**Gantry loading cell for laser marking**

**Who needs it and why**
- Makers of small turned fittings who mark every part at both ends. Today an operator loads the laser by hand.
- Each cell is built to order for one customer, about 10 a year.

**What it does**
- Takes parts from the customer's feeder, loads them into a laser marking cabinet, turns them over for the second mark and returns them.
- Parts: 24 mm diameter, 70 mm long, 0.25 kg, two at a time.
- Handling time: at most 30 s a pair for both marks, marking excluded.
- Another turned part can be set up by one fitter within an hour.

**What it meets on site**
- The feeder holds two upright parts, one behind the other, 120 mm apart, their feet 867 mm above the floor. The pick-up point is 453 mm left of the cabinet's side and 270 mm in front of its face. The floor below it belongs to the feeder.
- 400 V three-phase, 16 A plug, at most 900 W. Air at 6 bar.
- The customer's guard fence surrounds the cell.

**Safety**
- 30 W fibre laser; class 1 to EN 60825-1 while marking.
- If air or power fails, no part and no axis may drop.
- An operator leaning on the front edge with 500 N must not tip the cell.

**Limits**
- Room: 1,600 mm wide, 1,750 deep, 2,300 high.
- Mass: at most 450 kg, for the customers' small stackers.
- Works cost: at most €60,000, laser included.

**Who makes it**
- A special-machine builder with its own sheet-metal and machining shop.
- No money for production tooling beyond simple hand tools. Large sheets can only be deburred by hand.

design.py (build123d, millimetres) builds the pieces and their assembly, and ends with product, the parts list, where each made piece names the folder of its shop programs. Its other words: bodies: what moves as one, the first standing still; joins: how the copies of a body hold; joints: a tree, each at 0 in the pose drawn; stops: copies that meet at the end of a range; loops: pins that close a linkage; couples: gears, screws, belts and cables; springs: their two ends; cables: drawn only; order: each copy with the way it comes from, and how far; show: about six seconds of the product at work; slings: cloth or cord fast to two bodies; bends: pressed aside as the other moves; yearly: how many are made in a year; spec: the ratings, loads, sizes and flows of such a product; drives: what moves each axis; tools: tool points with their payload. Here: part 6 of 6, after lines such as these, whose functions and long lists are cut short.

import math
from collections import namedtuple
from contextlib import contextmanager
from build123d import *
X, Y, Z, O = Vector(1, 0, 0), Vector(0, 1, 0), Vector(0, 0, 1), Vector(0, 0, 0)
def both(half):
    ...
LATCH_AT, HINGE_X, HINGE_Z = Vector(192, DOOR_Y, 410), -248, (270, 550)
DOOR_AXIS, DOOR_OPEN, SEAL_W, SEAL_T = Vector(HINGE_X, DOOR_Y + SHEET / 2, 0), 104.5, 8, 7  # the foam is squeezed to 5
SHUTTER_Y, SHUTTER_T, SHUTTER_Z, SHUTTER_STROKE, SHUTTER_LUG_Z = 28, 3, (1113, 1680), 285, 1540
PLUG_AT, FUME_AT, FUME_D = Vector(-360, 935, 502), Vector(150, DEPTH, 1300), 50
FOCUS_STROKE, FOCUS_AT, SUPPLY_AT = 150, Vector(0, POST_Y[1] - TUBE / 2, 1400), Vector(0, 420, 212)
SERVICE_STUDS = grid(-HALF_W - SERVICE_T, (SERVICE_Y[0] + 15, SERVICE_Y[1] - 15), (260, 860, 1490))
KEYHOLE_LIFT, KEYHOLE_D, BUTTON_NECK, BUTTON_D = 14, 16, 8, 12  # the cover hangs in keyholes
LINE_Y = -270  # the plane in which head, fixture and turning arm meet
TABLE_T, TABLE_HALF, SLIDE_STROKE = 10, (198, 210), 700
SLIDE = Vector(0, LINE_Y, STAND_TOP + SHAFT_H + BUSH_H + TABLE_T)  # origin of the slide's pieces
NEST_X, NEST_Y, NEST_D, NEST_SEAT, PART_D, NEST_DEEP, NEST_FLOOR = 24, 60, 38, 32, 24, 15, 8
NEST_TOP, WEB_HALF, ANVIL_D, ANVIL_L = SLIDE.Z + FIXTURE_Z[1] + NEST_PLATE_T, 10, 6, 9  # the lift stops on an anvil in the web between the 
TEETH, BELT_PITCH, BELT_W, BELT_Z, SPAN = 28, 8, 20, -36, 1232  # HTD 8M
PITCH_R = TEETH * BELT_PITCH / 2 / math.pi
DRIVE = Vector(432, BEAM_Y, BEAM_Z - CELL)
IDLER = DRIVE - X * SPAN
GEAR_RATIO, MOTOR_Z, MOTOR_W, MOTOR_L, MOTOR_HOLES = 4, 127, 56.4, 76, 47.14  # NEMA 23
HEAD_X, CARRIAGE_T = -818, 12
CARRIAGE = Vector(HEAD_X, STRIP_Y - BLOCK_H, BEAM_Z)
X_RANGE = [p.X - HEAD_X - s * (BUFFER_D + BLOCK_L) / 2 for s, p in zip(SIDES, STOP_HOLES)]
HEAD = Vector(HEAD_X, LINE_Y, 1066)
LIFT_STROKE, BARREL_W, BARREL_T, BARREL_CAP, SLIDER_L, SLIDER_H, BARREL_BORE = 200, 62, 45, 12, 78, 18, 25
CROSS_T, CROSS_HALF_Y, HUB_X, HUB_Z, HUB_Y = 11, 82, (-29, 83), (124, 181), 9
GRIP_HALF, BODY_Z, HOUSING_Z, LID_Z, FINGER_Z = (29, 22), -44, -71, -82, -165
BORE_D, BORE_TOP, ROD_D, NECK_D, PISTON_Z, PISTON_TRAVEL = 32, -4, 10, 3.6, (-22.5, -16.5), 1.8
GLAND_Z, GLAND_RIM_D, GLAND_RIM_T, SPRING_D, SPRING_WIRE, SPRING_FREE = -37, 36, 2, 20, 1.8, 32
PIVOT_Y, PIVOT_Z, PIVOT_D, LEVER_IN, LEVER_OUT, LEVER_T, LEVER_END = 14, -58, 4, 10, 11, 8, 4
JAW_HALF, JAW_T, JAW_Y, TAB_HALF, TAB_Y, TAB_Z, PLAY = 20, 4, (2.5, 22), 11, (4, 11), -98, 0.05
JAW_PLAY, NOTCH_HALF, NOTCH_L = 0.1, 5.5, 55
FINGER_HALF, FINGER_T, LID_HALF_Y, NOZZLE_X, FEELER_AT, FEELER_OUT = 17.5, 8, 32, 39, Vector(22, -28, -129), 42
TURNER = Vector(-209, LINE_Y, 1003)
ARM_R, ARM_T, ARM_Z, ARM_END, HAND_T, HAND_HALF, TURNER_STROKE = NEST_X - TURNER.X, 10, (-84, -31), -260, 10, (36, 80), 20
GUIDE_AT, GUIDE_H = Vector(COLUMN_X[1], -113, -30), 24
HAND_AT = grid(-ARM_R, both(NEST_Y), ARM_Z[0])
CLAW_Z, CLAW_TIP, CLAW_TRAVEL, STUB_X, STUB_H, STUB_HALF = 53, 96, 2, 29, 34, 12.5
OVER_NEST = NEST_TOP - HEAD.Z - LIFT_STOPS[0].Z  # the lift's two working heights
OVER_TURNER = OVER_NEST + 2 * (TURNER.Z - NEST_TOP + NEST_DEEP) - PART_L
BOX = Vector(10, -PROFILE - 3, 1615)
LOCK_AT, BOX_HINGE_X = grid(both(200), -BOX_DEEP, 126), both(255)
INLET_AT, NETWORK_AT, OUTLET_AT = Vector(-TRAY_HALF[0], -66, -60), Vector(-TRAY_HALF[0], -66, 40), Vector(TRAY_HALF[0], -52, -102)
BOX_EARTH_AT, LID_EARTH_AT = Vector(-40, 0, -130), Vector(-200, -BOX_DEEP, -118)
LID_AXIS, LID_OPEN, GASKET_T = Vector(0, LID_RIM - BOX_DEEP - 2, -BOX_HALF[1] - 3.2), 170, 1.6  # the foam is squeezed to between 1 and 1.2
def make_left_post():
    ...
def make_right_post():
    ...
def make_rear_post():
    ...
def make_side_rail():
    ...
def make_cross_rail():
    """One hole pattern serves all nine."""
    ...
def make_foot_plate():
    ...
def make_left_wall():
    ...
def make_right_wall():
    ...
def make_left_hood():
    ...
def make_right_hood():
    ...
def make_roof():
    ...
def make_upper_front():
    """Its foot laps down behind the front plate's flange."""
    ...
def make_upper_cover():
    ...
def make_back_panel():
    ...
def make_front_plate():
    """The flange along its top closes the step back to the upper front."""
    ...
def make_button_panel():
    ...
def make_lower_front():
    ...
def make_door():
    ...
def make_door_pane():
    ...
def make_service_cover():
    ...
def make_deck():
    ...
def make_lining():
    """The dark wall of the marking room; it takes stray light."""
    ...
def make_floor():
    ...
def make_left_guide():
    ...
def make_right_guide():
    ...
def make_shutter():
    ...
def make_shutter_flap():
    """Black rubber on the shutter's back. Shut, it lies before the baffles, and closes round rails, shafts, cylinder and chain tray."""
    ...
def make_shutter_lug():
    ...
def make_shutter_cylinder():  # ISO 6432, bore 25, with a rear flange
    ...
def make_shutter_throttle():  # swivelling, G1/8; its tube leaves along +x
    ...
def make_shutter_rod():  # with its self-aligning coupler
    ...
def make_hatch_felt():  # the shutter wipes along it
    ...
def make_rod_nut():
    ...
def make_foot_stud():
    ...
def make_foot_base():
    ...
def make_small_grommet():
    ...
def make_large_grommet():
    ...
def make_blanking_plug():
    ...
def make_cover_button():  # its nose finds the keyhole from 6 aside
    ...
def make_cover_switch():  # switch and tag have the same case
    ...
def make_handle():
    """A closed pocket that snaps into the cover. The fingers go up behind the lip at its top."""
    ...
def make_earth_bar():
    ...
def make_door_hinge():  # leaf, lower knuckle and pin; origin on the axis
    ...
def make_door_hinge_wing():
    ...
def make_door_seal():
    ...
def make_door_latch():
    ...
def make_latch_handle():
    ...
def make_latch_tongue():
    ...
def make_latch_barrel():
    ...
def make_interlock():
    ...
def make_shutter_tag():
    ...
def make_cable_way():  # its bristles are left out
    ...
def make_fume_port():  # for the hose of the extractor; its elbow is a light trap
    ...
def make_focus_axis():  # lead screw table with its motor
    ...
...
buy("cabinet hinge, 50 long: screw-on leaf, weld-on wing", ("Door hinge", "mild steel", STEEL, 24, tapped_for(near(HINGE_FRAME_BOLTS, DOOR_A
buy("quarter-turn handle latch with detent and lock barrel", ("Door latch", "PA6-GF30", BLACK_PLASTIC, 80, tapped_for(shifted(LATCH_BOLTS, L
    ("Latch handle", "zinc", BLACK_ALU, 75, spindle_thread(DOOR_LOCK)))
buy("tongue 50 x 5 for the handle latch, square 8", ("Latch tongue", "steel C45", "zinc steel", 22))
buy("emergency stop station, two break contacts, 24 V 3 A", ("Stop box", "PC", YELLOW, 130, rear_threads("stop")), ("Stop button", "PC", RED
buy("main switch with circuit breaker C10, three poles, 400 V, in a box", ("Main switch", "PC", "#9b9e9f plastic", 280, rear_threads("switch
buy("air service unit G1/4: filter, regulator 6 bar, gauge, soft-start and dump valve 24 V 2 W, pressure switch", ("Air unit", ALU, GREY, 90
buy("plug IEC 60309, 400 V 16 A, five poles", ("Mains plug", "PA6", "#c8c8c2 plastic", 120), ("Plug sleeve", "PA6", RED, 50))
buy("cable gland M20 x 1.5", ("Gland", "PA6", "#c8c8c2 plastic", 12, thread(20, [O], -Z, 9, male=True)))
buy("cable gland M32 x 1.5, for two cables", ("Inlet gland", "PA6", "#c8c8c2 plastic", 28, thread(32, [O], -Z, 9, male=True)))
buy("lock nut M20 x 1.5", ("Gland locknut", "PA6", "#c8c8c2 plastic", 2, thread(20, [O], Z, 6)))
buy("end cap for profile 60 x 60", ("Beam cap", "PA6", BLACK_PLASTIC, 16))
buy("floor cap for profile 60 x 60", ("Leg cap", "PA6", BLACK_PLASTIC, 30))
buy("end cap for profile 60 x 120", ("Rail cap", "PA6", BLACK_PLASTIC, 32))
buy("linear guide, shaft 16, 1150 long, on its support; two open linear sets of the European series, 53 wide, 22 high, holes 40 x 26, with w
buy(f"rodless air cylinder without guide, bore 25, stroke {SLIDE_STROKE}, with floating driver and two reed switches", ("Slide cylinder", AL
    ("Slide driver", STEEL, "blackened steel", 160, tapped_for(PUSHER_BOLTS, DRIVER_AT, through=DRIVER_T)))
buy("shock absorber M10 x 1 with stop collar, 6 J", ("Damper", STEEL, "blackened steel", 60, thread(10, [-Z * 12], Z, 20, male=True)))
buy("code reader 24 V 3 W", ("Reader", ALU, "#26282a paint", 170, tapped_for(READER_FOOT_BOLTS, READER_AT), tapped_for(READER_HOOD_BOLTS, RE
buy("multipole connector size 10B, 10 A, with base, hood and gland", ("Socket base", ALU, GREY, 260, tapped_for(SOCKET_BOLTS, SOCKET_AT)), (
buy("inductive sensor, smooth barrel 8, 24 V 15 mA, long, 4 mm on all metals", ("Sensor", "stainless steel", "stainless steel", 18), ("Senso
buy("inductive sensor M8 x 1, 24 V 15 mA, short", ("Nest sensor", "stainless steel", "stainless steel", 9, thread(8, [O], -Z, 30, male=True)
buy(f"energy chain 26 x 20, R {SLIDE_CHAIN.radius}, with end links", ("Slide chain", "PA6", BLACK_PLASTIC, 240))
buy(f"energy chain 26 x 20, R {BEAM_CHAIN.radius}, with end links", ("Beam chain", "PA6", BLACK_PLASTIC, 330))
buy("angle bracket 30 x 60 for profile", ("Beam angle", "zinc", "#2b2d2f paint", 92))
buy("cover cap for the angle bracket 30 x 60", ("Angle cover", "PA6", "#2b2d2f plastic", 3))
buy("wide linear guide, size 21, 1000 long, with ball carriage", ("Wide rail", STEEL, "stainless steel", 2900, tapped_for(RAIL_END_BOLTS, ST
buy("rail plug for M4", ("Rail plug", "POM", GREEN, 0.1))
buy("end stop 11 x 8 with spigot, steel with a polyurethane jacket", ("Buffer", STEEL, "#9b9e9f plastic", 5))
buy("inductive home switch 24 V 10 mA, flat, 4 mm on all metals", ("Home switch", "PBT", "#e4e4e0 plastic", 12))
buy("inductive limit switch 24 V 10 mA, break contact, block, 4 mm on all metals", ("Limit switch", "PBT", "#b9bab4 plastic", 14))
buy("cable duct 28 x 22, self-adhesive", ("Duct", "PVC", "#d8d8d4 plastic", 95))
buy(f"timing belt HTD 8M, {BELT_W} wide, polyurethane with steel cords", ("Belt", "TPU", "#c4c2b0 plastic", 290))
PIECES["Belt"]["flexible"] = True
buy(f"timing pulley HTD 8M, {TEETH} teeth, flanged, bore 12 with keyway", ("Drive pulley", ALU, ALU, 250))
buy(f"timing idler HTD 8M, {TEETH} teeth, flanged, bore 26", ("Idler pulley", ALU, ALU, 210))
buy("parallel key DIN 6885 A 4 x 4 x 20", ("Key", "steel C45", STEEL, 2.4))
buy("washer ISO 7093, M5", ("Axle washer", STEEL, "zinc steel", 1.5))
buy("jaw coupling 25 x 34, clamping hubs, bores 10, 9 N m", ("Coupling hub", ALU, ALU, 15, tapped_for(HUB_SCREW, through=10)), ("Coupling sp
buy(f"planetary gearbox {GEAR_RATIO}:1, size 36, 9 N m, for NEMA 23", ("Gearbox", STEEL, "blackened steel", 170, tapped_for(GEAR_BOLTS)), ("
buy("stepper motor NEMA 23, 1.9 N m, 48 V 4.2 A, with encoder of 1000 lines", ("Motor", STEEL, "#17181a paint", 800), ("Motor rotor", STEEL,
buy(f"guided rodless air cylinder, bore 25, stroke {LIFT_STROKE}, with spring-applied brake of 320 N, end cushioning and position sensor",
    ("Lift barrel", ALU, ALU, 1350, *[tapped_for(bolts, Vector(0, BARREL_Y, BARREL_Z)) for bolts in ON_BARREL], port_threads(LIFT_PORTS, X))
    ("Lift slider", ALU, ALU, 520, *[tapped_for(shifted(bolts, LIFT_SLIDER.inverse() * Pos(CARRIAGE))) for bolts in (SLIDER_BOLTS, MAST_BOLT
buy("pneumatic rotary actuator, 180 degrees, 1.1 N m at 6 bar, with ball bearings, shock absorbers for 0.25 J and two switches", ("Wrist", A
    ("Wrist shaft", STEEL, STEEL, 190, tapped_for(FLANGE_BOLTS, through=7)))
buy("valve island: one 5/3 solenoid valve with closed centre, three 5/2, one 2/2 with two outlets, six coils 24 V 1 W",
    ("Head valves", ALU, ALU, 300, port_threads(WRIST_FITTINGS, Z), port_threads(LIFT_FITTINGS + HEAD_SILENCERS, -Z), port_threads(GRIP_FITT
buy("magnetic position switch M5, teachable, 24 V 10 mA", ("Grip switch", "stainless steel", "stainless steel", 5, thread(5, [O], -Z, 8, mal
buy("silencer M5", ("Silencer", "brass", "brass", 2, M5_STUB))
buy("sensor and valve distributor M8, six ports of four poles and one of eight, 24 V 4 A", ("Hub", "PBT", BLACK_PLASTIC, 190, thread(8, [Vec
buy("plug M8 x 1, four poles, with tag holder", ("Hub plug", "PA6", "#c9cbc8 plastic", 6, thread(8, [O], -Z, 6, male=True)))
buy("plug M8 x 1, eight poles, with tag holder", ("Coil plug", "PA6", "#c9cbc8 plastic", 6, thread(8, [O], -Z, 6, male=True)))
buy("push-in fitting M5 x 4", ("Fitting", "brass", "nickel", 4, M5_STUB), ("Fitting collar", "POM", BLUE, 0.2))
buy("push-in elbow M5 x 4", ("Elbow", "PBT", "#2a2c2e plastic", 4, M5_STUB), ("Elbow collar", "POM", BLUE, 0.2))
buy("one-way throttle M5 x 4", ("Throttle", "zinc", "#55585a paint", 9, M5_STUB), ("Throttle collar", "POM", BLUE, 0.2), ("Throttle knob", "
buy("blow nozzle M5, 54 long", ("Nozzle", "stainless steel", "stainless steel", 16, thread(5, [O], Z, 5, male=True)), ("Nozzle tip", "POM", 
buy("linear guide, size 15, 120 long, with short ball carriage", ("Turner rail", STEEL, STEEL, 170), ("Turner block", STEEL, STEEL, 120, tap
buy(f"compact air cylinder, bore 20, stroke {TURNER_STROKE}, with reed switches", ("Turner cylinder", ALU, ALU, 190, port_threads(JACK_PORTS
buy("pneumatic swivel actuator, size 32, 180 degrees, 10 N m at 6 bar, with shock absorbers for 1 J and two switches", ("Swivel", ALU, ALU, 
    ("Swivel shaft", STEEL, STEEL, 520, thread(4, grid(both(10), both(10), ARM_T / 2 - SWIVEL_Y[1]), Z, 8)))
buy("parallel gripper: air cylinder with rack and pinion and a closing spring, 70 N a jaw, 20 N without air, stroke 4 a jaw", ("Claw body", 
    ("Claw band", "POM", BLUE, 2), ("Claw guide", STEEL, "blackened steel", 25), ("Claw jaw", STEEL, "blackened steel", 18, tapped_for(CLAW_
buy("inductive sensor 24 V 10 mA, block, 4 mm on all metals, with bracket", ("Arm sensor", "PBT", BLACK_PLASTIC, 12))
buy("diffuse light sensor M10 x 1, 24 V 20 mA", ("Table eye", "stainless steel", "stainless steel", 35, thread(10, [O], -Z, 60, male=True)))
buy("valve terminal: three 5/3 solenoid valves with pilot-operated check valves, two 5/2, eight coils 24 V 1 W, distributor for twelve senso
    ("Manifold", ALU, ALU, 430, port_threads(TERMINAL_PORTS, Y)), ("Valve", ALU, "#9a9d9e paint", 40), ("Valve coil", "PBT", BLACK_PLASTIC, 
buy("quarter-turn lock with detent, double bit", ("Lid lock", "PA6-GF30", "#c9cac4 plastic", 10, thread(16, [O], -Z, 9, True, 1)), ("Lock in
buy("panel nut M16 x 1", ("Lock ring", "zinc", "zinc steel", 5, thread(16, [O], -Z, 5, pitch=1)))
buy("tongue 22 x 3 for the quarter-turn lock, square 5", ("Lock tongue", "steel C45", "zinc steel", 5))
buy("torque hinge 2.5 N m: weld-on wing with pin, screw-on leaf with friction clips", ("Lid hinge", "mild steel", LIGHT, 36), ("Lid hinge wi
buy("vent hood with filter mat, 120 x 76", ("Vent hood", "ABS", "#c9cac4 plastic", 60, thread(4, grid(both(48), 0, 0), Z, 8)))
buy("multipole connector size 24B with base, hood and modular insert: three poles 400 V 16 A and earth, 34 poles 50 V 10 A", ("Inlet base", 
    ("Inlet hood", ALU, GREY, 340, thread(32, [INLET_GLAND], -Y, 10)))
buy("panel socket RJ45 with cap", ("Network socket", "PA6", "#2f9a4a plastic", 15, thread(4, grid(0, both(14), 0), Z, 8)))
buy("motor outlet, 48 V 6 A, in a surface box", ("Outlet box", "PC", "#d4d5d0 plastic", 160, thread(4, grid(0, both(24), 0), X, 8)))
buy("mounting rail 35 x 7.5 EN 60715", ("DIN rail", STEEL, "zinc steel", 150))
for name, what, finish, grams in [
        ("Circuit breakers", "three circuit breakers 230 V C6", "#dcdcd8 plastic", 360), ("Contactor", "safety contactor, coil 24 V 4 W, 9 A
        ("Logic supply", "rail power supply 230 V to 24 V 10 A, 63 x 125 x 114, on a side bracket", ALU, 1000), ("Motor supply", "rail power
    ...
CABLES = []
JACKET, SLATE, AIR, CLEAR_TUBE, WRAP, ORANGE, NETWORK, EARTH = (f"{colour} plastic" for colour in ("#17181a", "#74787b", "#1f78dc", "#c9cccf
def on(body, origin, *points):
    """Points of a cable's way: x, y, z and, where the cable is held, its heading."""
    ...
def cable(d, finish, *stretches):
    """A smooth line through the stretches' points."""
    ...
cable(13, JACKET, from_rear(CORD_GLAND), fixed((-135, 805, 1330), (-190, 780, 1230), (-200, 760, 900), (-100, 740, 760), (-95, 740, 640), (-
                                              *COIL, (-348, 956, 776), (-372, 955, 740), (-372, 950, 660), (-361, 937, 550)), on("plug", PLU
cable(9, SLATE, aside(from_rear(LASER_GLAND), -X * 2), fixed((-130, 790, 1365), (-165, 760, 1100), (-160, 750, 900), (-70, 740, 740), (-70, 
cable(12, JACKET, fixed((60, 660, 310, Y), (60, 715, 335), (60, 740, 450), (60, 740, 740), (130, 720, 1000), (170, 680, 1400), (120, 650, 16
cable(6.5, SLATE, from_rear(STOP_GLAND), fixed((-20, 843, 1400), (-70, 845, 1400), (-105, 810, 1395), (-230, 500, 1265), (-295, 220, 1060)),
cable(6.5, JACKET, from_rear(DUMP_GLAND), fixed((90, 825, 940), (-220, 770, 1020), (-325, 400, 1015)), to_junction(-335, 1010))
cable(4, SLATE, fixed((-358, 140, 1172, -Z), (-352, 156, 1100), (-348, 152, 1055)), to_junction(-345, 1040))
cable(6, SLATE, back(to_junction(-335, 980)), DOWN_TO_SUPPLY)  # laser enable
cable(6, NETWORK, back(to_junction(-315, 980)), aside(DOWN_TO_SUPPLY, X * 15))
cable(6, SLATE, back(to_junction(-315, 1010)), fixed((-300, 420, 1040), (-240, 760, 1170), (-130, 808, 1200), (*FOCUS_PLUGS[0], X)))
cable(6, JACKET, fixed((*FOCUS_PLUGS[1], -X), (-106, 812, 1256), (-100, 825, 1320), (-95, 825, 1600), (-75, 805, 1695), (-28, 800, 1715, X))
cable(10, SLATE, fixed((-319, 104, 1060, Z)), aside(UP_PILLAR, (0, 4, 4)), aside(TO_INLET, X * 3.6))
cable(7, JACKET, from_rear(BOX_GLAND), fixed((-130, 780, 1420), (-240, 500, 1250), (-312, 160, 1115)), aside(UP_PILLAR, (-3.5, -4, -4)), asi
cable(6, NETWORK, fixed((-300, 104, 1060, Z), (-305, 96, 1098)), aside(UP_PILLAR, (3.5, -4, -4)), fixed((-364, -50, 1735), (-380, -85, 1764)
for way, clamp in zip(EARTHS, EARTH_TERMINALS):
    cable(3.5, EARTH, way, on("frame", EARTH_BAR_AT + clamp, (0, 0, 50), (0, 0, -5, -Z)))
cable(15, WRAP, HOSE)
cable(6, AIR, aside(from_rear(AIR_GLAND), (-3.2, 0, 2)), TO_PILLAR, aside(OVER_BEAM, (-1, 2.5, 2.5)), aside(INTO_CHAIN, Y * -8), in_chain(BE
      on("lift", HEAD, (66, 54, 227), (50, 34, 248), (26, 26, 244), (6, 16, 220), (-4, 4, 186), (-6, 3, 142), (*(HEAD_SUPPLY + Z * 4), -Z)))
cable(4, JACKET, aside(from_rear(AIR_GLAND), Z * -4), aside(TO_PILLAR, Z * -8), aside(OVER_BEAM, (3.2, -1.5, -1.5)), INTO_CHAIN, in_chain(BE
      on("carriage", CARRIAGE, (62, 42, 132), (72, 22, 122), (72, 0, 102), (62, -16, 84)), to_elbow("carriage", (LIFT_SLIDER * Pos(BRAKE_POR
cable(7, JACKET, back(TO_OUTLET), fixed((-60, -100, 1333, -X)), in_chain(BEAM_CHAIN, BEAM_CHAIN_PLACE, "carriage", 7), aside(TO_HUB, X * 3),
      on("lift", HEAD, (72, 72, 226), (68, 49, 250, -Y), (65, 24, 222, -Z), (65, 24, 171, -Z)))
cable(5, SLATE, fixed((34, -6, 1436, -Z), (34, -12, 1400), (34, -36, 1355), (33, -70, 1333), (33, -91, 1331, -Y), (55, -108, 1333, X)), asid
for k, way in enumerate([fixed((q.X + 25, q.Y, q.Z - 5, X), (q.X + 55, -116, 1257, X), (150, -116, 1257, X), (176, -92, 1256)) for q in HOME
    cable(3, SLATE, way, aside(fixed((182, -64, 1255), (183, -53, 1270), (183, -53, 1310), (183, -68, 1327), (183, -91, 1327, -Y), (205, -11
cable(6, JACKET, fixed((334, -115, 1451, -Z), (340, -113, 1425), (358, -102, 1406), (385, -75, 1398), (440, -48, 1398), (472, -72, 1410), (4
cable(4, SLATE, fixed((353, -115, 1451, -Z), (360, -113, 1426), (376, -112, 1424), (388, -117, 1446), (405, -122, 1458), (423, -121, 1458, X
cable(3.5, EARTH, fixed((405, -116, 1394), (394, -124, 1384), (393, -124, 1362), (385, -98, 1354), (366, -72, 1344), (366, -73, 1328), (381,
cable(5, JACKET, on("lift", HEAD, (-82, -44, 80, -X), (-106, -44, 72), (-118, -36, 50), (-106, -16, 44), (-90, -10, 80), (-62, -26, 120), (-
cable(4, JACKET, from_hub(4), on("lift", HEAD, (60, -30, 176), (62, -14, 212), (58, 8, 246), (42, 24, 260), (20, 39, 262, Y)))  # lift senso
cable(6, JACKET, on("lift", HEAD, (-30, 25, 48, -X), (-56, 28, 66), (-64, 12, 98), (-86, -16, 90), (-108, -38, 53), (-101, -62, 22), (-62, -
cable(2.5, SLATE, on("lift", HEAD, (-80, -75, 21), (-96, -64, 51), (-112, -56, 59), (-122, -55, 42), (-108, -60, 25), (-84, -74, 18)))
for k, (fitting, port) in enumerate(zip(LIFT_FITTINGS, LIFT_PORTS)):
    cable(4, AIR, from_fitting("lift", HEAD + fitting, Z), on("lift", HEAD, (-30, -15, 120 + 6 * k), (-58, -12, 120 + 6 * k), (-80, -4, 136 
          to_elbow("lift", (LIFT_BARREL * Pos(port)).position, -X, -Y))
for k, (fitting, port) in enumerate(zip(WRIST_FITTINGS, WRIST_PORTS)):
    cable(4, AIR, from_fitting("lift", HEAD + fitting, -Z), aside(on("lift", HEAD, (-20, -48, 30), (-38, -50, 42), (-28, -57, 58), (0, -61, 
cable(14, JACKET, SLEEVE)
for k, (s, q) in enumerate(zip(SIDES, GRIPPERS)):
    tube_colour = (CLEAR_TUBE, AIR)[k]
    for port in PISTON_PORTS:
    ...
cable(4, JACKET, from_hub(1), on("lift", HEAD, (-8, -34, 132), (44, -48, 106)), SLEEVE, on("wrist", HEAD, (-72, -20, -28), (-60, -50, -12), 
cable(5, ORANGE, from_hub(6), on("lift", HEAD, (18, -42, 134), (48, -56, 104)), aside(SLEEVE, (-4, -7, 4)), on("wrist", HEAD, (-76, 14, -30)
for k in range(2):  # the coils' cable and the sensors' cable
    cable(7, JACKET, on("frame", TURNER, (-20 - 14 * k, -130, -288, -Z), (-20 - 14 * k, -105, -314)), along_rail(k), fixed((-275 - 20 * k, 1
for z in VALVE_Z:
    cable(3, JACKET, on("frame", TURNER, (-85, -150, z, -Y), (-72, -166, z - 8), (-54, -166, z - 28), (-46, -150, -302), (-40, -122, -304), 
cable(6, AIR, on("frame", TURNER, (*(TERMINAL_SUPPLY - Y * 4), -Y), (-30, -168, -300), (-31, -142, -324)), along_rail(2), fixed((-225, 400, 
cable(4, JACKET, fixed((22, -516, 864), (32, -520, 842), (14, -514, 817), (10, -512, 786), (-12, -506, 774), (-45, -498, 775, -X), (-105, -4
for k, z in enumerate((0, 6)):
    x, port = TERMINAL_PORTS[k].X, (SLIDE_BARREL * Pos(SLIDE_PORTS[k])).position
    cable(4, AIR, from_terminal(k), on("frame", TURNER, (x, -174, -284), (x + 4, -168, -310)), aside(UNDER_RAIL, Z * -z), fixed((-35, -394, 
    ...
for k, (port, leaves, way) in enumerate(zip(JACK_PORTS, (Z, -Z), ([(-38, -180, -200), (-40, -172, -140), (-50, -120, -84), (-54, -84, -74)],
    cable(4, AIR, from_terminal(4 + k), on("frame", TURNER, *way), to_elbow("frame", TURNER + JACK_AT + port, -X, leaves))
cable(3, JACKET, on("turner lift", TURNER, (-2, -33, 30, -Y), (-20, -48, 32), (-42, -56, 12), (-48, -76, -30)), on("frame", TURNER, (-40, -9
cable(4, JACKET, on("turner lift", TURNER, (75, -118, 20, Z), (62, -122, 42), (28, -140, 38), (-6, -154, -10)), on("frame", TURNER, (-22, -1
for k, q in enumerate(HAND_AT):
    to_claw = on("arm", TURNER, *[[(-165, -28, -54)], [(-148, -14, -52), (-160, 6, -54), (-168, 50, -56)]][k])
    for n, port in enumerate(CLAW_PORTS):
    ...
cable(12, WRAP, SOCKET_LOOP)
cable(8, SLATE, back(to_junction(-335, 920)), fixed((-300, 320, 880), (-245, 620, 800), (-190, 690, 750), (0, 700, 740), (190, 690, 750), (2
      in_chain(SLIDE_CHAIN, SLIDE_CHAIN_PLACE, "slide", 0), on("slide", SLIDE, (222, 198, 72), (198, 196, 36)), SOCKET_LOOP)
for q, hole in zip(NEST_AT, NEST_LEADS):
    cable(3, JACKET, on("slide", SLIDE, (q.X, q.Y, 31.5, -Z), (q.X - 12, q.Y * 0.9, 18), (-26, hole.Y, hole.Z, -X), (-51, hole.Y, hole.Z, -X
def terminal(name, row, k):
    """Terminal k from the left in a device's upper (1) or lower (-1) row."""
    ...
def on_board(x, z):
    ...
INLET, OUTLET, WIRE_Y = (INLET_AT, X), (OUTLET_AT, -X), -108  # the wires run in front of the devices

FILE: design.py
for d, finish, (a, out), (b, into) in [
        (7, JACKET, INLET, terminal("Circuit breakers", -1, 5)), (7, SLATE, INLET, terminal("Terminals", 1, 1)), (6, NETWORK, (NETWORK_AT, X), terminal("Controller", 1, 1)),
        (4, JACKET, terminal("Circuit breakers", 1, 1), terminal("Logic supply", -1, 7)), (4, JACKET, terminal("Circuit breakers", 1, 5), terminal("Motor supply", -1, 2)),
        (4, RED, terminal("Motor supply", 1, 2), terminal("Contactor", 1, 1)), (4, RED, terminal("Contactor", -1, 1), terminal("Stepper drive", -1, 0)), (3, RED, terminal("Contactor", -1, 4), terminal("Terminals", -1, 0)),
        (4, AIR, terminal("Logic supply", 1, 12), terminal("Fuse module", 1, 1)), (5, AIR, terminal("Fuse module", -1, 1), terminal("Terminals", -1, 3)),
        (5, AIR, terminal("Terminals", 1, 18), terminal("Controller", -1, 3)), (3, AIR, terminal("Terminals", 1, 12), terminal("Safety relay", -1, 2)), (3, AIR, terminal("Safety relay", -1, 0), terminal("Contactor", 1, 4)),
        (4, SLATE, terminal("Controller", 1, 8), terminal("Stepper drive", 1, 1)), (7, JACKET, terminal("Stepper drive", -1, 3), OUTLET), (6, SLATE, terminal("Terminals", 1, 30), OUTLET),
        (6, SLATE, terminal("Controller", 1, 11), on_board(-41, 36)), (6, SLATE, terminal("Controller", -1, 11), on_board(-41, -36)), (4, AIR, terminal("Terminals", -1, 31), on_board(-20, -73)),
        (6, SLATE, on_board(41, 36), OUTLET), (6, SLATE, on_board(41, -36), terminal("Terminals", 1, 27)), (4, AIR, on_board(19, 73), terminal("Terminals", 1, 24)),
        (3.5, EARTH, terminal("Terminals", -1, 10), (BOX_EARTH_AT + Vector(-17, -5, 0), -X))]:
    run = Vector(b.X - a.X, 0, b.Z - a.Z).normalized()
    front = [Vector(p.X, WIRE_Y, p.Z) + Vector(way.X, 0, 0) * 30 + run * s * 4 * d for p, way, s in ((a, out, 1), (b, into, -1))]
    cable(d, finish, on("frame", BOX, (*a, out), *[(*p, run) for p in front], (*b, -into)))
cable(3.5, EARTH, on("frame", BOX, (*terminal("Terminals", -1, 6)[0], -Y), (-80, -84, -128), (-240, -84, -136), (-270, -80, -112)), on("lid", BOX, (-262, -98, -88), (-242, -112, -112), (-217, -115, -118, X)))


def slide(name, on, moves, at, axis, limits, **more):
    return {"name": name, "type": "slide", "on": on, "moves": moves, "at": list(at), "axis": list(axis), "range": list(limits), **more}


def hinge(name, on, moves, at, axis, limits=None, **more):
    return {"name": name, "type": "hinge", "on": on, "moves": moves, "at": list(at), "axis": list(axis), **({"range": list(limits)} if limits else {}), **more}


def drive(joint, fixed, moving, rated, peak, speed, brake=False):
    return {"joint": joint, "by": [fixed, moving], "rated": rated, "peak": peak, "speed": speed, "brake": brake}


JOINTS = [
    slide("x", "frame", "carriage", CARRIAGE, X, X_RANGE, after={"lift": LIFT_STROKE}),
    slide("lift", "carriage", "lift", LIFT_SLIDER.position, Z, (0, LIFT_STROKE)),
    hinge("wrist", "lift", "wrist", HEAD, Z, (0, 180)),
    hinge("drive pulley", "frame", "drive pulley", DRIVE, Z),
    hinge("idler", "frame", "idler", IDLER + Z * BELT_Z, Z),
    hinge("motor rotor", "frame", "motor rotor", DRIVE + Z * MOTOR_Z, Z),
    slide("slide", "frame", "slide", SLIDE, Y, (0, SLIDE_STROKE)),
    slide("turner lift", "frame", "turner lift", TURNER + GUIDE_AT, Z, (0, TURNER_STROKE)),
    hinge("swing", "turner lift", "arm", TURNER, Y, (0, 180)),
    slide("shutter", "frame", "shutter", Vector(0, SHUTTER_Y, SHUTTER_LUG_Z), Z, (-SHUTTER_STROKE, 0), after={"slide": SLIDE_STROKE}),
    slide("focus", "frame", "laser", FOCUS_AT, Z, both(FOCUS_STROKE / 2)),
    {"name": "plug", "type": "ball", "on": "frame", "moves": "plug", "at": list(PLUG_AT), "axis": list(Z), "slack": True},  # it dangles on its cord
    slide("cover", "frame", "cover", SERVICE_STUDS[0], Z, (0, KEYHOLE_LIFT - KEYHOLE_D / 2), lifts_off=True),  # it hangs in the slots of keyholes; above them it comes off
    hinge("door", "frame", "door", DOOR_AXIS + Z * HINGE_Z[0], -Z, (0, DOOR_OPEN), after={"latch": 90}, holds_by="hand"),
    hinge("latch", "door", "latch", LATCH_AT, -Y, (0, 90), holds_by=["Door latch-1", "Latch handle-1"]),
    hinge("lid", "frame", "lid", BOX + LID_AXIS + X * BOX_HINGE_X[0], X, (0, LID_OPEN), holds_by=["Lid hinge-1", "Lid hinge wing-1"]),
    *[hinge(f"lock {k}", "lid", f"lock {k}", BOX + q, Y, (0, 90), holds_by=[f"Lid lock-{k}", f"Lock insert-{k}"]) for k, q in enumerate(LOCK_AT, 1)],
]
STOPS = [{"joint": joint, "at": at, "between": pair} for joint, at, *pair in [
    ("door", 0, "Door-1", "Door seal-1"), ("door", DOOR_OPEN, "Door-1", "Lower front-1"), ("lid", 0, "Lid gasket-1", "Control box-1"), ("lid", LID_OPEN, "Lid hinge wing-1", "Lid hinge-1"),
    *[("latch", at, "Latch tongue-1", "Door latch-1") for at in (0, 90)], *[(f"lock {k}", at, f"Lock tongue-{k}", f"Lid lock-{k}") for k in (1, 2) for at in (0, 90)]]]
COUPLES = [
    {"follows": "drive pulley", "drive": "x", "ratio": math.degrees(1 / PITCH_R), "between": ["Drive pulley-1", "Belt jaw-1"], "belt": "Belt-1"},
    {"follows": "idler", "drive": "drive pulley", "between": ["Idler pulley-1", "Drive pulley-1"], "belt": "Belt-1"},
    {"follows": "motor rotor", "drive": "drive pulley", "ratio": GEAR_RATIO, "between": ["Gearbox input-1", "Gearbox output-1"], "unit": True},
]
# Air at 6 bar gives 295 N in a bore of 25, 188 N in 20, and 480 N in 32; the stepper gives 1 N m at speed and 1.9 N m at rest
# Throttles on both ports set each speed. At these the shutter brings 0.6 J to its cushions, the swing 0.45 J, the wrist 0.06 J, the slide 1.4 J and the lift 0.3 J to their absorbers
# Without air the lift's brake closes, springs keep grippers and claws shut, and check valves hold shutter, turner lift and swing
DRIVES = [
    drive("x", "Motor-1", "Motor rotor-1", 100, 190, 500),
    drive("lift", "Lift slider-1", "Lift barrel-1", 250, 295, 300, brake=True),
    drive("wrist", "Wrist-1", "Wrist shaft-1", 1, 1.1, 180),
    drive("slide", "Slide cylinder-1", "Slide piston-1", 250, 295, 500),
    drive("turner lift", "Turner cylinder-1", "Turner rod-1", 160, 188, 100),
    drive("swing", "Swivel-1", "Swivel shaft-1", 8.5, 10, 180),
    drive("shutter", "Shutter cylinder-1", "Shutter rod-1", 210, 247, 400),
    drive("focus", "Focus axis-1", "Focus carriage-1", 400, 500, 25, brake=True),
]
LOOPS, SPRINGS = [], []
for k, q in enumerate(GRIPPERS, 1):
    JOINTS.append(slide(f"gripper {k}", "wrist", f"piston {k}", q + Z * PISTON_RING_Z, -Z, both(PISTON_TRAVEL)))
    DRIVES.append(drive(f"gripper {k}", f"Gripper body-{k}", f"Piston-{k}", 370, 430, 40))
    SPRINGS.append({"copy": f"Gripper spring-{k}", "from": ["wrist", list(q + Z * GLAND_Z)], "to": [f"piston {k}", list(q + Z * PISTON_Z[0])]})
    for ab, s in zip("ab", (1, -1)):
        lever, jaw, pivot = f"lever {k}{ab}", f"jaw {k}{ab}", q + Vector(0, s * PIVOT_Y, PIVOT_Z)
        JOINTS.append(hinge(lever, "wrist", lever, pivot, s * X, both(math.degrees(math.asin(PISTON_TRAVEL / LEVER_IN)))))
        JOINTS.append(slide(jaw, "wrist", jaw, pivot - Z * LEVER_OUT, s * Y, both(PISTON_TRAVEL * LEVER_OUT / LEVER_IN)))
        LOOPS.append({"between": [f"piston {k}", lever], "at": list(pivot - s * Y * LEVER_IN), "axis": list(X), "type": "slot", "along": list(Y)})
        LOOPS.append({"between": [jaw, lever], "at": list(pivot - Z * LEVER_OUT), "axis": list(X), "type": "slot", "along": list(Z)})
for k, q in enumerate(HAND_AT, 1):
    JOINTS += [slide(f"claw {k}{ab}", "arm", f"claw {k}{ab}", TURNER + q + Z * 42, s * X, both(CLAW_TRAVEL)) for ab, s in zip("ab", (1, -1))]
    COUPLES.append({"follows": f"claw {k}b", "drive": f"claw {k}a", "ratio": 1, "between": [f"Claw jaw-{2 * k}", f"Claw jaw-{2 * k - 1}"], "unit": True})
    DRIVES.append(drive(f"claw {k}a", f"Claw guide-{k}", f"Claw jaw-{2 * k - 1}", 120, 140, 40))

NOZZLE_AT = GRIPPERS[0] + Vector(NOZZLE_X, 0, LID_Z)
BLOW = {"of": "air", "bar": 6, "in": list(NOZZLE_AT + Vector(ELBOW_REACH - 2, 0, ELBOW_Z)), "out": list(NOZZLE_AT - Z * 78), "bore": 1.5}
AT_FIXTURE, AT_TURNER = NEST_X - HEAD_X, TURNER.X - ARM_R - HEAD_X
ON_PART = (math.sqrt(PART_D**2 / 4 - NOTCH_HALF**2) - TAB_Y[1]) * LEVER_IN / LEVER_OUT
OPEN, SHUT = ({"gripper 1": v, "gripper 2": v} for v in (PISTON_TRAVEL, ON_PART))
CLAWS_OPEN, CLAWS_SHUT = ({"claw 1a": v, "claw 2a": v} for v in (CLAW_TRAVEL, 0))
SHOW = [
    (0.1, SHUT),  # take two parts from the feeder
    (0.3, {"lift": LIFT_STROKE}),
    (0.9, {"x": AT_FIXTURE, "wrist": 180}),
    (0.25, {"lift": OVER_NEST}),  # down on the anvil; the feelers, 2 above the nest plates, report it
    (0.1, OPEN),  # lay them in the nests
    (0.25, {"lift": LIFT_STROKE}),
    (0.8, {"slide": SLIDE_STROKE, "x": 0, "wrist": 0}),
    (0.4, {"shutter": -SHUTTER_STROKE, "focus": -20}),  # mark
    (0.4, {"shutter": 0, "focus": 0}),
    (0.7, {"slide": 0, "turner lift": TURNER_STROKE, **CLAWS_OPEN}),
    (0.5, {"swing": 180}),
    (0.15, {"turner lift": 0}),
    (0.1, CLAWS_SHUT),
    (0.15, {"turner lift": TURNER_STROKE}),  # draw them straight out of the nests
    (0.5, {"swing": 0}),  # and turn them over
    (0.4, {"x": AT_TURNER, "turner lift": 0}),
    (0.15, {"lift": OVER_TURNER}),  # down on the stop screw
    (0.1, {**SHUT, **CLAWS_OPEN}),  # hand them over
    (0.15, {"lift": LIFT_STROKE}),
    (0.4, {"x": 0}),
    (0.3, {"lift": 0, "gripper 1": 0, "gripper 2": 0, **CLAWS_SHUT}),
]
PAYLOAD = 0.5
TOOLS = [("Cross plate-1", HEAD + Z * (FINGER_Z - CROSS_T)), ("Hand plate-1", TURNER + Vector(-ARM_R, 0, ARM_Z[0] + CLAW_TIP)), ("Fixture block-1", Vector(NEST_X, LINE_Y, NEST_TOP))]


def copies(name, piece):
    return [place * piece for place in AT[name]]


if __name__ == "__main__":
    assembly = Compound(children=[
        *copies("Left post", make_left_post()),  # Left post
        *copies("Side rail", make_side_rail()),  # Side rail
        *copies("Rear post", make_rear_post()),  # Rear post
        *copies("Foot plate", make_foot_plate()),  # Foot plate
        *copies("Cross rail", make_cross_rail()),  # Cross rail
        *copies("Right post", make_right_post()),  # Right post
        *copies("Lock washer", make_lock_washer()),  # Lock washer
        *copies("Earth lug", make_earth_lug()),  # Earth lug
        *copies("Foot stud", make_foot_stud()),  # Foot stud
        *copies("Foot base", make_foot_base()),  # Foot base
        *copies("Junction box", make_junction_box()),  # Junction box
        *copies("Small grommet", make_small_grommet()),  # Small grommet
        *copies("Large grommet", make_large_grommet()),  # Large grommet
        *copies("Floor", make_floor()),  # Floor
        *copies("Dark stud", make_stud()),  # Dark stud
        *copies("Earth bar", make_earth_bar()),  # Earth bar
        *copies("Laser supply", make_laser_supply()),  # Laser supply
        *copies("Deck", make_deck()),  # Deck
        *copies("Cable way", make_cable_way()),  # Cable way
        *copies("Lining", make_lining()),  # Lining
        *copies("Focus axis", make_focus_axis()),  # Focus axis
        *copies("Focus carriage", make_focus_carriage()),  # Focus carriage
        *copies("Focus drive", make_focus_drive()),  # Focus drive
        *copies("Laser head", make_laser_head()),  # Laser head
        *copies("Left guide", make_left_guide()),  # Left guide
        *copies("Right guide", make_right_guide()),  # Right guide
        *copies("Shutter cylinder", make_shutter_cylinder()),  # Shutter cylinder
        *copies("Shutter rod", make_shutter_rod()),  # Shutter rod
        *copies("Shutter throttle", make_shutter_throttle()),  # Shutter throttle
        *copies("Shutter", make_shutter()),  # Shutter
        *copies("Long stud", make_stud(20)),  # Long stud
        *copies("Shutter flap", make_shutter_flap()),  # Shutter flap
        *copies("Shutter lug", make_shutter_lug()),  # Shutter lug
        *copies("Shutter tag", make_shutter_tag()),  # Shutter tag
        *copies("Rod nut", make_rod_nut()),  # Rod nut
        *copies("Front plate", make_front_plate()),  # Front plate
        *copies("Hatch felt", make_hatch_felt()),  # Hatch felt
        *copies("Interlock", make_interlock()),  # Interlock
        *copies("Left stand rail", make_left_stand_rail()),  # Left stand rail
        *copies("Slot plug", make_slot_plug()),  # Slot plug
        *copies("Leg", make_leg()),  # Leg
        *copies("Leg cap", make_leg_cap()),  # Leg cap
        *copies("Rail cap", make_rail_cap()),  # Rail cap
        *copies("Tie", make_tie()),  # Tie
        *copies("Deep tie", make_deep_tie()),  # Deep tie
        *copies("Right stand rail", make_right_stand_rail()),  # Right stand rail
        *copies("Baffle", make_baffle()),  # Baffle
        *copies("Slide shaft", make_slide_shaft()),  # Slide shaft
        *copies("Slide cylinder", make_slide_cylinder()),  # Slide cylinder
        *copies("Slide piston", make_slide_piston()),  # Slide piston
        *copies("Slide driver", make_slide_driver()),  # Slide driver
        *copies("Damper holder", make_damper_holder()),  # Damper holder
        *copies("Damper", make_damper()),  # Damper
        *copies("Chain tray", make_chain_tray()),  # Chain tray
        *copies("Right baffle", make_right_baffle()),  # Right baffle
        *copies("Cable seal", make_cable_seal()),  # Cable seal
        *copies("Left baffle", make_left_baffle()),  # Left baffle
        *copies("Pusher", make_pusher()),  # Pusher
        *copies("Table", make_table()),  # Table
        *copies("Slide bush", make_slide_bush()),  # Slide bush
        *copies("Bush wiper", make_bush_wiper()),  # Bush wiper
        *copies("Dowel", make_dowel()),  # Dowel
        *copies("Socket base", make_socket_base()),  # Socket base
        *copies("Socket hood", make_socket_hood()),  # Socket hood
        *copies("Socket gland", make_socket_gland()),  # Socket gland
        *copies("Fixture base", make_fixture_base()),  # Fixture base
        *copies("Fixture block", make_fixture_block()),  # Fixture block
        *copies("Anvil", make_anvil()),  # Anvil
        *copies("Locating pin", make_locating_pin()),  # Locating pin
        *copies("Nest plate", make_nest_plate()),  # Nest plate
        *copies("Nest", make_nest()),  # Nest
        *copies("Nest sensor", make_nest_sensor()),  # Nest sensor
        *copies("Name strip", make_name_strip()),  # Name strip
        *copies("Fixture handle", make_fixture_handle()),  # Fixture handle
        *copies("Tow bracket", make_tow_bracket()),  # Tow bracket
        *copies("Cable cover", make_cable_cover()),  # Cable cover
        *copies("Slide chain", make_slide_chain()),  # Slide chain
        *copies("Reader bracket", make_reader_bracket()),  # Reader bracket
        *copies("Reader", make_reader()),  # Reader
        *copies("Reader window", make_reader_window()),  # Reader window
        *copies("Reader hood", make_reader_hood()),  # Reader hood
        *copies("Column", make_column()),  # Column
        *copies("Outrigger", make_outrigger()),  # Outrigger
        *copies("Shield", make_shield()),  # Shield
        *copies("Rest plate", make_rest_plate()),  # Rest plate
        *copies("Turner rail", make_turner_rail()),  # Turner rail
        *copies("Turner cylinder", make_turner_cylinder()),  # Turner cylinder
        *copies("Turner rod", make_turner_rod()),  # Turner rod
        *copies("Manifold", make_manifold()),  # Manifold
        *copies("Valve", make_valve()),  # Valve
        *copies("Valve coil", make_valve_coil()),  # Valve coil
        *copies("Fitting", make_fitting()),  # Fitting
        *copies("Fitting collar", make_collar()),  # Fitting collar
        *copies("Turner block", make_turner_block()),  # Turner block
        *copies("Turner wiper", make_turner_wiper()),  # Turner wiper
        *copies("Lift link", make_lift_link()),  # Lift link
        *copies("Swivel plate", make_swivel_plate()),  # Swivel plate
        *copies("Swivel", make_swivel()),  # Swivel
        *copies("Swivel shaft", make_swivel_shaft()),  # Swivel shaft
        *copies("Lift plate", make_lift_plate()),  # Lift plate
        *copies("Eye bracket", make_eye_bracket()),  # Eye bracket
        *copies("Table eye", make_table_eye()),  # Table eye
        *copies("Arm", make_arm()),  # Arm
        *copies("Stop post", make_stop_post()),  # Stop post
        *copies("Stop screw", make_stop_screw()),  # Stop screw
        *copies("Hand plate", make_hand_plate()),  # Hand plate
        *copies("Claw jaw", make_claw_jaw()),  # Claw jaw
        *copies("Claw body", make_claw_body()),  # Claw body
        *copies("Claw band", make_claw_band()),  # Claw band
        *copies("Claw guide", make_claw_guide()),  # Claw guide
        *copies("Claw", make_claw()),  # Claw
        *copies("Sensor stub", make_sensor_stub()),  # Sensor stub
        *copies("Sensor", make_sensor()),  # Sensor
        *copies("Sensor cap", make_sensor_cap()),  # Sensor cap
        *copies("Set screw", make_set_screw(3)),  # Set screw
        *copies("Sensor bar", make_sensor_bar()),  # Sensor bar
        *copies("Arm sensor", make_arm_sensor()),  # Arm sensor
        *copies("Lower front", make_lower_front()),  # Lower front
        *copies("Door seal", make_door_seal()),  # Door seal
        *copies("Door", make_door()),  # Door
        *copies("Door hinge", make_door_hinge()),  # Door hinge
        *copies("Door hinge wing", make_door_hinge_wing()),  # Door hinge wing
        *copies("Door pane", make_door_pane()),  # Door pane
        *copies("Door latch", make_door_latch()),  # Door latch
        *copies("Latch barrel", make_latch_barrel()),  # Latch barrel
        *copies("Latch handle", make_latch_handle()),  # Latch handle
        *copies("Latch tongue", make_latch_tongue()),  # Latch tongue
        *copies("Left wall", make_left_wall()),  # Left wall
        *copies("Stud", make_stud()),  # Stud
        *copies("Cover switch", make_cover_switch()),  # Cover switch
        *copies("Right wall", make_right_wall()),  # Right wall
        *copies("Service cover", make_service_cover()),  # Service cover
        *copies("Cover button", make_cover_button()),  # Cover button
        *copies("Cover tag", make_cover_switch()),  # Cover tag
        *copies("Handle", make_handle()),  # Handle
        *copies("Button panel", make_button_panel()),  # Button panel
        *copies("Blanking plug", make_blanking_plug()),  # Blanking plug
        *copies("Left hood", make_left_hood()),  # Left hood
        *copies("Right hood", make_right_hood()),  # Right hood
        *copies("Cord hook", make_cord_hook()),  # Cord hook
        *copies("Hook edging", make_hook_edging()),  # Hook edging
        *copies("Upper cover", make_upper_cover()),  # Upper cover
        *copies("Upper front", make_upper_front()),  # Upper front
        *copies("Upright", make_upright()),  # Upright
        *copies("Cable tie", make_cable_tie()),  # Cable tie
        *copies("Back panel", make_back_panel()),  # Back panel
        *copies("Fume port", make_fume_port()),  # Fume port
        *copies("Stop box", make_stop_box()),  # Stop box
        *copies("Stop button", make_stop_button()),  # Stop button
        *copies("Main switch", make_main_switch()),  # Main switch

        *copies("Air unit", make_air_unit()),  # Air unit
        *copies("Gland", make_gland()),  # Gland
        *copies("Gland locknut", make_gland_locknut()),  # Gland locknut
        *copies("Roof", make_roof()),  # Roof
        *copies("Mains plug", make_mains_plug()),  # Mains plug
        *copies("Plug sleeve", make_plug_sleeve()),  # Plug sleeve
        *copies("Beam", make_beam()),  # Beam
        *copies("Beam cap", make_beam_cap()),  # Beam cap
        *copies("Duct", make_duct()),  # Duct
        *copies("Beam angle", make_beam_angle()),  # Beam angle
        *copies("Angle cover", make_angle_cover()),  # Angle cover
        *copies("Rail strip", make_rail_strip()),  # Rail strip
        *copies("Home switch", make_home_switch()),  # Home switch
        *copies("Limit switch", make_limit_switch()),  # Limit switch
        *copies("Wide rail", make_wide_rail()),  # Wide rail
        *copies("Rail plug", make_rail_plug()),  # Rail plug
        *copies("Wide block", make_wide_block()),  # Wide block
        *copies("Buffer", make_buffer()),  # Buffer
        *copies("Motor plate", make_motor_plate()),  # Motor plate
        *copies("Gearbox", make_gearbox()),  # Gearbox
        *copies("Gearbox flange", make_gearbox_flange()),  # Gearbox flange
        *copies("Gearbox output", make_gearbox_output()),  # Gearbox output
        *copies("Gearbox input", make_gearbox_input()),  # Gearbox input
        *copies("Motor", make_motor()),  # Motor
        *copies("Motor plug", make_motor_plug()),  # Motor plug
        *copies("Motor rotor", make_motor_rotor()),  # Motor rotor
        *copies("Coupling hub", make_coupling_hub()),  # Coupling hub
        *copies("Coupling spider", make_coupling_spider()),  # Coupling spider
        *copies("Motor spacer", make_motor_spacer()),  # Motor spacer
        *copies("Drive plate", make_drive_plate()),  # Drive plate
        *copies("Bearing inner ring", make_inner_ring()),  # Bearing inner ring
        *copies("Bearing outer ring", make_outer_ring()),  # Bearing outer ring
        *copies("Pulley shaft", make_pulley_shaft()),  # Pulley shaft
        *copies("Key", make_key()),  # Key
        *copies("Drive pulley", make_drive_pulley()),  # Drive pulley
        *copies("Idler pulley", make_idler_pulley()),  # Idler pulley
        *copies("Idler axle", make_idler_axle()),  # Idler axle
        *copies("Idler plate", make_idler_plate()),  # Idler plate
        *copies("Axle washer", make_axle_washer()),  # Axle washer
        *copies("Tension block", make_tension_block()),  # Tension block
        *copies("Thrust block", make_thrust_block()),  # Thrust block
        *copies("Belt", make_belt()),  # Belt
        *copies("Bridge spacer", make_bridge_spacer()),  # Bridge spacer
        *copies("Bearing bridge", make_bearing_bridge()),  # Bearing bridge
        *copies("Carriage plate", make_carriage_plate()),  # Carriage plate
        *copies("Belt clamp", make_belt_clamp()),  # Belt clamp
        *copies("Belt jaw", make_belt_jaw()),  # Belt jaw
        *copies("Hose bracket", make_hose_bracket()),  # Hose bracket
        *copies("Lift barrel", make_lift_barrel()),  # Lift barrel
        *copies("Lift slider", make_lift_slider()),  # Lift slider
        *copies("Elbow", make_elbow()),  # Elbow
        *copies("Elbow collar", make_collar()),  # Elbow collar
        *copies("Wrist", make_wrist()),  # Wrist
        *copies("Wrist shaft", make_wrist_shaft()),  # Wrist shaft
        *copies("Head valves", make_head_valves()),  # Head valves
        *copies("Head coils", make_head_coils()),  # Head coils
        *copies("Silencer", make_silencer()),  # Silencer
        *copies("Hub", make_hub()),  # Hub
        *copies("Coil plug", make_hub_plug()),  # Coil plug
        *copies("Hub plug", make_hub_plug()),  # Hub plug
        *copies("Cross plate", make_cross_plate()),  # Cross plate
        *copies("Grip switch", make_grip_switch()),  # Grip switch
        *copies("Gripper body", make_gripper_body()),  # Gripper body
        *copies("Gallery plug", make_set_screw(4)),  # Gallery plug
        *copies("Piston", make_piston()),  # Piston
        *copies("Magnet", make_magnet()),  # Magnet
        *copies("Piston ring", make_piston_ring()),  # Piston ring
        *copies("Rod ring", make_rod_ring()),  # Rod ring
        *copies("Gripper spring", make_gripper_spring()),  # Gripper spring
        *copies("Sealing flange", make_sealing_flange()),  # Sealing flange
        *copies("Lever", make_lever()),  # Lever
        *copies("Lever housing", make_lever_housing()),  # Lever housing
        *copies("Lever pin", make_lever_pin()),  # Lever pin
        *copies("Jaw", make_jaw()),  # Jaw
        *copies("Gripper lid", make_gripper_lid()),  # Gripper lid
        *copies("Finger", make_finger()),  # Finger
        *copies("Nozzle holder", make_nozzle_holder()),  # Nozzle holder
        *copies("Nozzle", make_nozzle()),  # Nozzle
        *copies("Nozzle tip", make_nozzle_tip()),  # Nozzle tip
        *copies("Feeler holder", make_feeler_holder()),  # Feeler holder
        *copies("Stop block", make_stop_block()),  # Stop block
        *copies("Throttle", make_elbow()),  # Throttle
        *copies("Throttle collar", make_collar()),  # Throttle collar
        *copies("Throttle knob", make_throttle_knob()),  # Throttle knob
        *copies("Chain mast", make_chain_mast()),  # Chain mast
        *copies("Beam chain", make_beam_chain()),  # Beam chain
        *copies("Box strap", make_box_strap()),  # Box strap
        *copies("Control box", make_control_box()),  # Control box
        *copies("Standoff", make_standoff()),  # Standoff
        *copies("Clinch nut", make_clinch_nut()),  # Clinch nut
        *copies("DIN rail", make_din_rail()),  # DIN rail
        *copies("Circuit breakers", make_device("Circuit breakers")),  # Circuit breakers
        *copies("Contactor", make_device("Contactor")),  # Contactor
        *copies("Fuse module", make_device("Fuse module")),  # Fuse module
        *copies("Logic supply", make_device("Logic supply")),  # Logic supply
        *copies("Motor supply", make_device("Motor supply")),  # Motor supply
        *copies("Safety relay", make_device("Safety relay")),  # Safety relay
        *copies("Controller", make_device("Controller")),  # Controller
        *copies("Stepper drive", make_device("Stepper drive")),  # Stepper drive
        *copies("Terminals", make_device("Terminals")),  # Terminals
        *copies("Vent hood", make_vent_hood()),  # Vent hood
        *copies("Inlet base", make_inlet_base()),  # Inlet base
        *copies("Inlet hood", make_inlet_hood()),  # Inlet hood
        *copies("Inlet gland", make_inlet_gland()),  # Inlet gland
        *copies("Network socket", make_network_socket()),  # Network socket
        *copies("Outlet box", make_outlet_box()),  # Outlet box
        *copies("Valve board", make_valve_board()),  # Valve board
        *copies("Box lid", make_box_lid()),  # Box lid
        *copies("Lid hinge", make_lid_hinge()),  # Lid hinge
        *copies("Lid hinge wing", make_lid_hinge_wing()),  # Lid hinge wing
        *copies("Lid gasket", make_lid_gasket()),  # Lid gasket
        *copies("Lid lock", make_lid_lock()),  # Lid lock

        *copies("Lock insert", make_lock_insert()),  # Lock insert
        *copies("Lock ring", make_lock_ring()),  # Lock ring
        *copies("Lock tongue", make_lock_tongue()),  # Lock tongue
        *copies("Black screw M4x10", make_cap_screw(4, 10)),  # Black screw M4x10
        *copies("Black screw M4x12", make_cap_screw(4, 12)),  # Black screw M4x12
        *copies("Black screw M5x12", make_cap_screw(5, 12)),  # Black screw M5x12
        *copies("Black screw M5x16", make_cap_screw(5, 16)),  # Black screw M5x16
        *copies("Black screw M6x12", make_cap_screw(6, 12)),  # Black screw M6x12
        *copies("Button screw M3x6", make_button_screw(3, 6)),  # Button screw M3x6
        *copies("Button screw M3x8", make_button_screw(3, 8)),  # Button screw M3x8
        *copies("Button screw M4x6", make_button_screw(4, 6)),  # Button screw M4x6
        *copies("Button screw M4x8", make_button_screw(4, 8)),  # Button screw M4x8
        *copies("Button screw M4x10", make_button_screw(4, 10)),  # Button screw M4x10
        *copies("Button screw M4x12", make_button_screw(4, 12)),  # Button screw M4x12
        *copies("Button screw M5x10", make_button_screw(5, 10)),  # Button screw M5x10
        *copies("Button screw M5x12", make_button_screw(5, 12)),  # Button screw M5x12
        *copies("Button screw M5x16", make_button_screw(5, 16)),  # Button screw M5x16
        *copies("Button screw M6x10", make_button_screw(6, 10)),  # Button screw M6x10
        *copies("Button screw M6x20", make_button_screw(6, 20)),  # Button screw M6x20
        *copies("Cap screw M3x8", make_cap_screw(3, 8)),  # Cap screw M3x8
        *copies("Cap screw M3x10", make_cap_screw(3, 10)),  # Cap screw M3x10
        *copies("Cap screw M3x12", make_cap_screw(3, 12)),  # Cap screw M3x12
        *copies("Cap screw M3x16", make_cap_screw(3, 16)),  # Cap screw M3x16
        *copies("Cap screw M4x12", make_cap_screw(4, 12)),  # Cap screw M4x12
        *copies("Cap screw M4x16", make_cap_screw(4, 16)),  # Cap screw M4x16
        *copies("Cap screw M4x20", make_cap_screw(4, 20)),  # Cap screw M4x20
        *copies("Cap screw M4x25", make_cap_screw(4, 25)),  # Cap screw M4x25
        *copies("Cap screw M4x40", make_cap_screw(4, 40)),  # Cap screw M4x40
        *copies("Cap screw M4x45", make_cap_screw(4, 45)),  # Cap screw M4x45
        *copies("Cap screw M4x70", make_cap_screw(4, 70)),  # Cap screw M4x70
        *copies("Cap screw M5x12", make_cap_screw(5, 12)),  # Cap screw M5x12
        *copies("Cap screw M5x16", make_cap_screw(5, 16)),  # Cap screw M5x16
        *copies("Cap screw M5x20", make_cap_screw(5, 20)),  # Cap screw M5x20
        *copies("Cap screw M5x25", make_cap_screw(5, 25)),  # Cap screw M5x25
        *copies("Cap screw M5x30", make_cap_screw(5, 30)),  # Cap screw M5x30
        *copies("Cap screw M5x35", make_cap_screw(5, 35)),  # Cap screw M5x35
        *copies("Cap screw M5x40", make_cap_screw(5, 40)),  # Cap screw M5x40
        *copies("Cap screw M5x45", make_cap_screw(5, 45)),  # Cap screw M5x45
        *copies("Cap screw M5x55", make_cap_screw(5, 55)),  # Cap screw M5x55
        *copies("Cap screw M6x12", make_cap_screw(6, 12)),  # Cap screw M6x12
        *copies("Cap screw M6x16", make_cap_screw(6, 16)),  # Cap screw M6x16
        *copies("Cap screw M6x20", make_cap_screw(6, 20)),  # Cap screw M6x20
        *copies("Cap screw M6x25", make_cap_screw(6, 25)),  # Cap screw M6x25
        *copies("Cap screw M6x30", make_cap_screw(6, 30)),  # Cap screw M6x30
        *copies("Lock nut M4", make_lock_nut(4)),  # Lock nut M4
        *copies("Lock nut M5", make_lock_nut(5)),  # Lock nut M5
        *copies("Nut M4", make_nut(4)),  # Nut M4
        *copies("Nut M5", make_nut(5)),  # Nut M5
        *copies("Nut M6", make_nut(6)),  # Nut M6
        *copies("Nut M8", make_nut(8)),  # Nut M8
        *copies("Nut M16", make_nut(16)),  # Nut M16
        *copies("Rivet nut M5", make_rivet_nut(5)),  # Rivet nut M5
        *copies("Rivet nut M6", make_rivet_nut(6)),  # Rivet nut M6
        *copies("Slot nut M4", make_slot_nut(4)),  # Slot nut M4
        *copies("Slot nut M5", make_slot_nut(5)),  # Slot nut M5
        *copies("Slot nut M6", make_slot_nut(6)),  # Slot nut M6
    ])

product = {
    "name": "Machine loading gantry cell",
    "yearly": 10,
    "pieces": PIECES,
    "bodies": BODIES,
    "joins": JOINS,
    "joints": JOINTS,
    "stops": STOPS,
    "couples": COUPLES,
    "loops": LOOPS,
    "springs": SPRINGS,
    "bends": [["Shutter flap-1", f"Slide shaft-{k}"] for k in (1, 2)],
    "slings": [["Beam chain-1", "frame", "carriage"], ["Slide chain-1", "frame", "slide"]],  # energy chains of stiff links, which roll along their bends
    "drives": DRIVES,
    "tools": [{"on": on, "at": list(at), "payload_kg": PAYLOAD} for on, at in TOOLS],
    "cables": CABLES,
    "order": ORDER,
    "show": [{"move": move, "seconds": seconds} for seconds, move in SHOW],
    "spec": {"grams": 360000, "volts": 400, "watts": 900, "flows": [BLOW]},
}
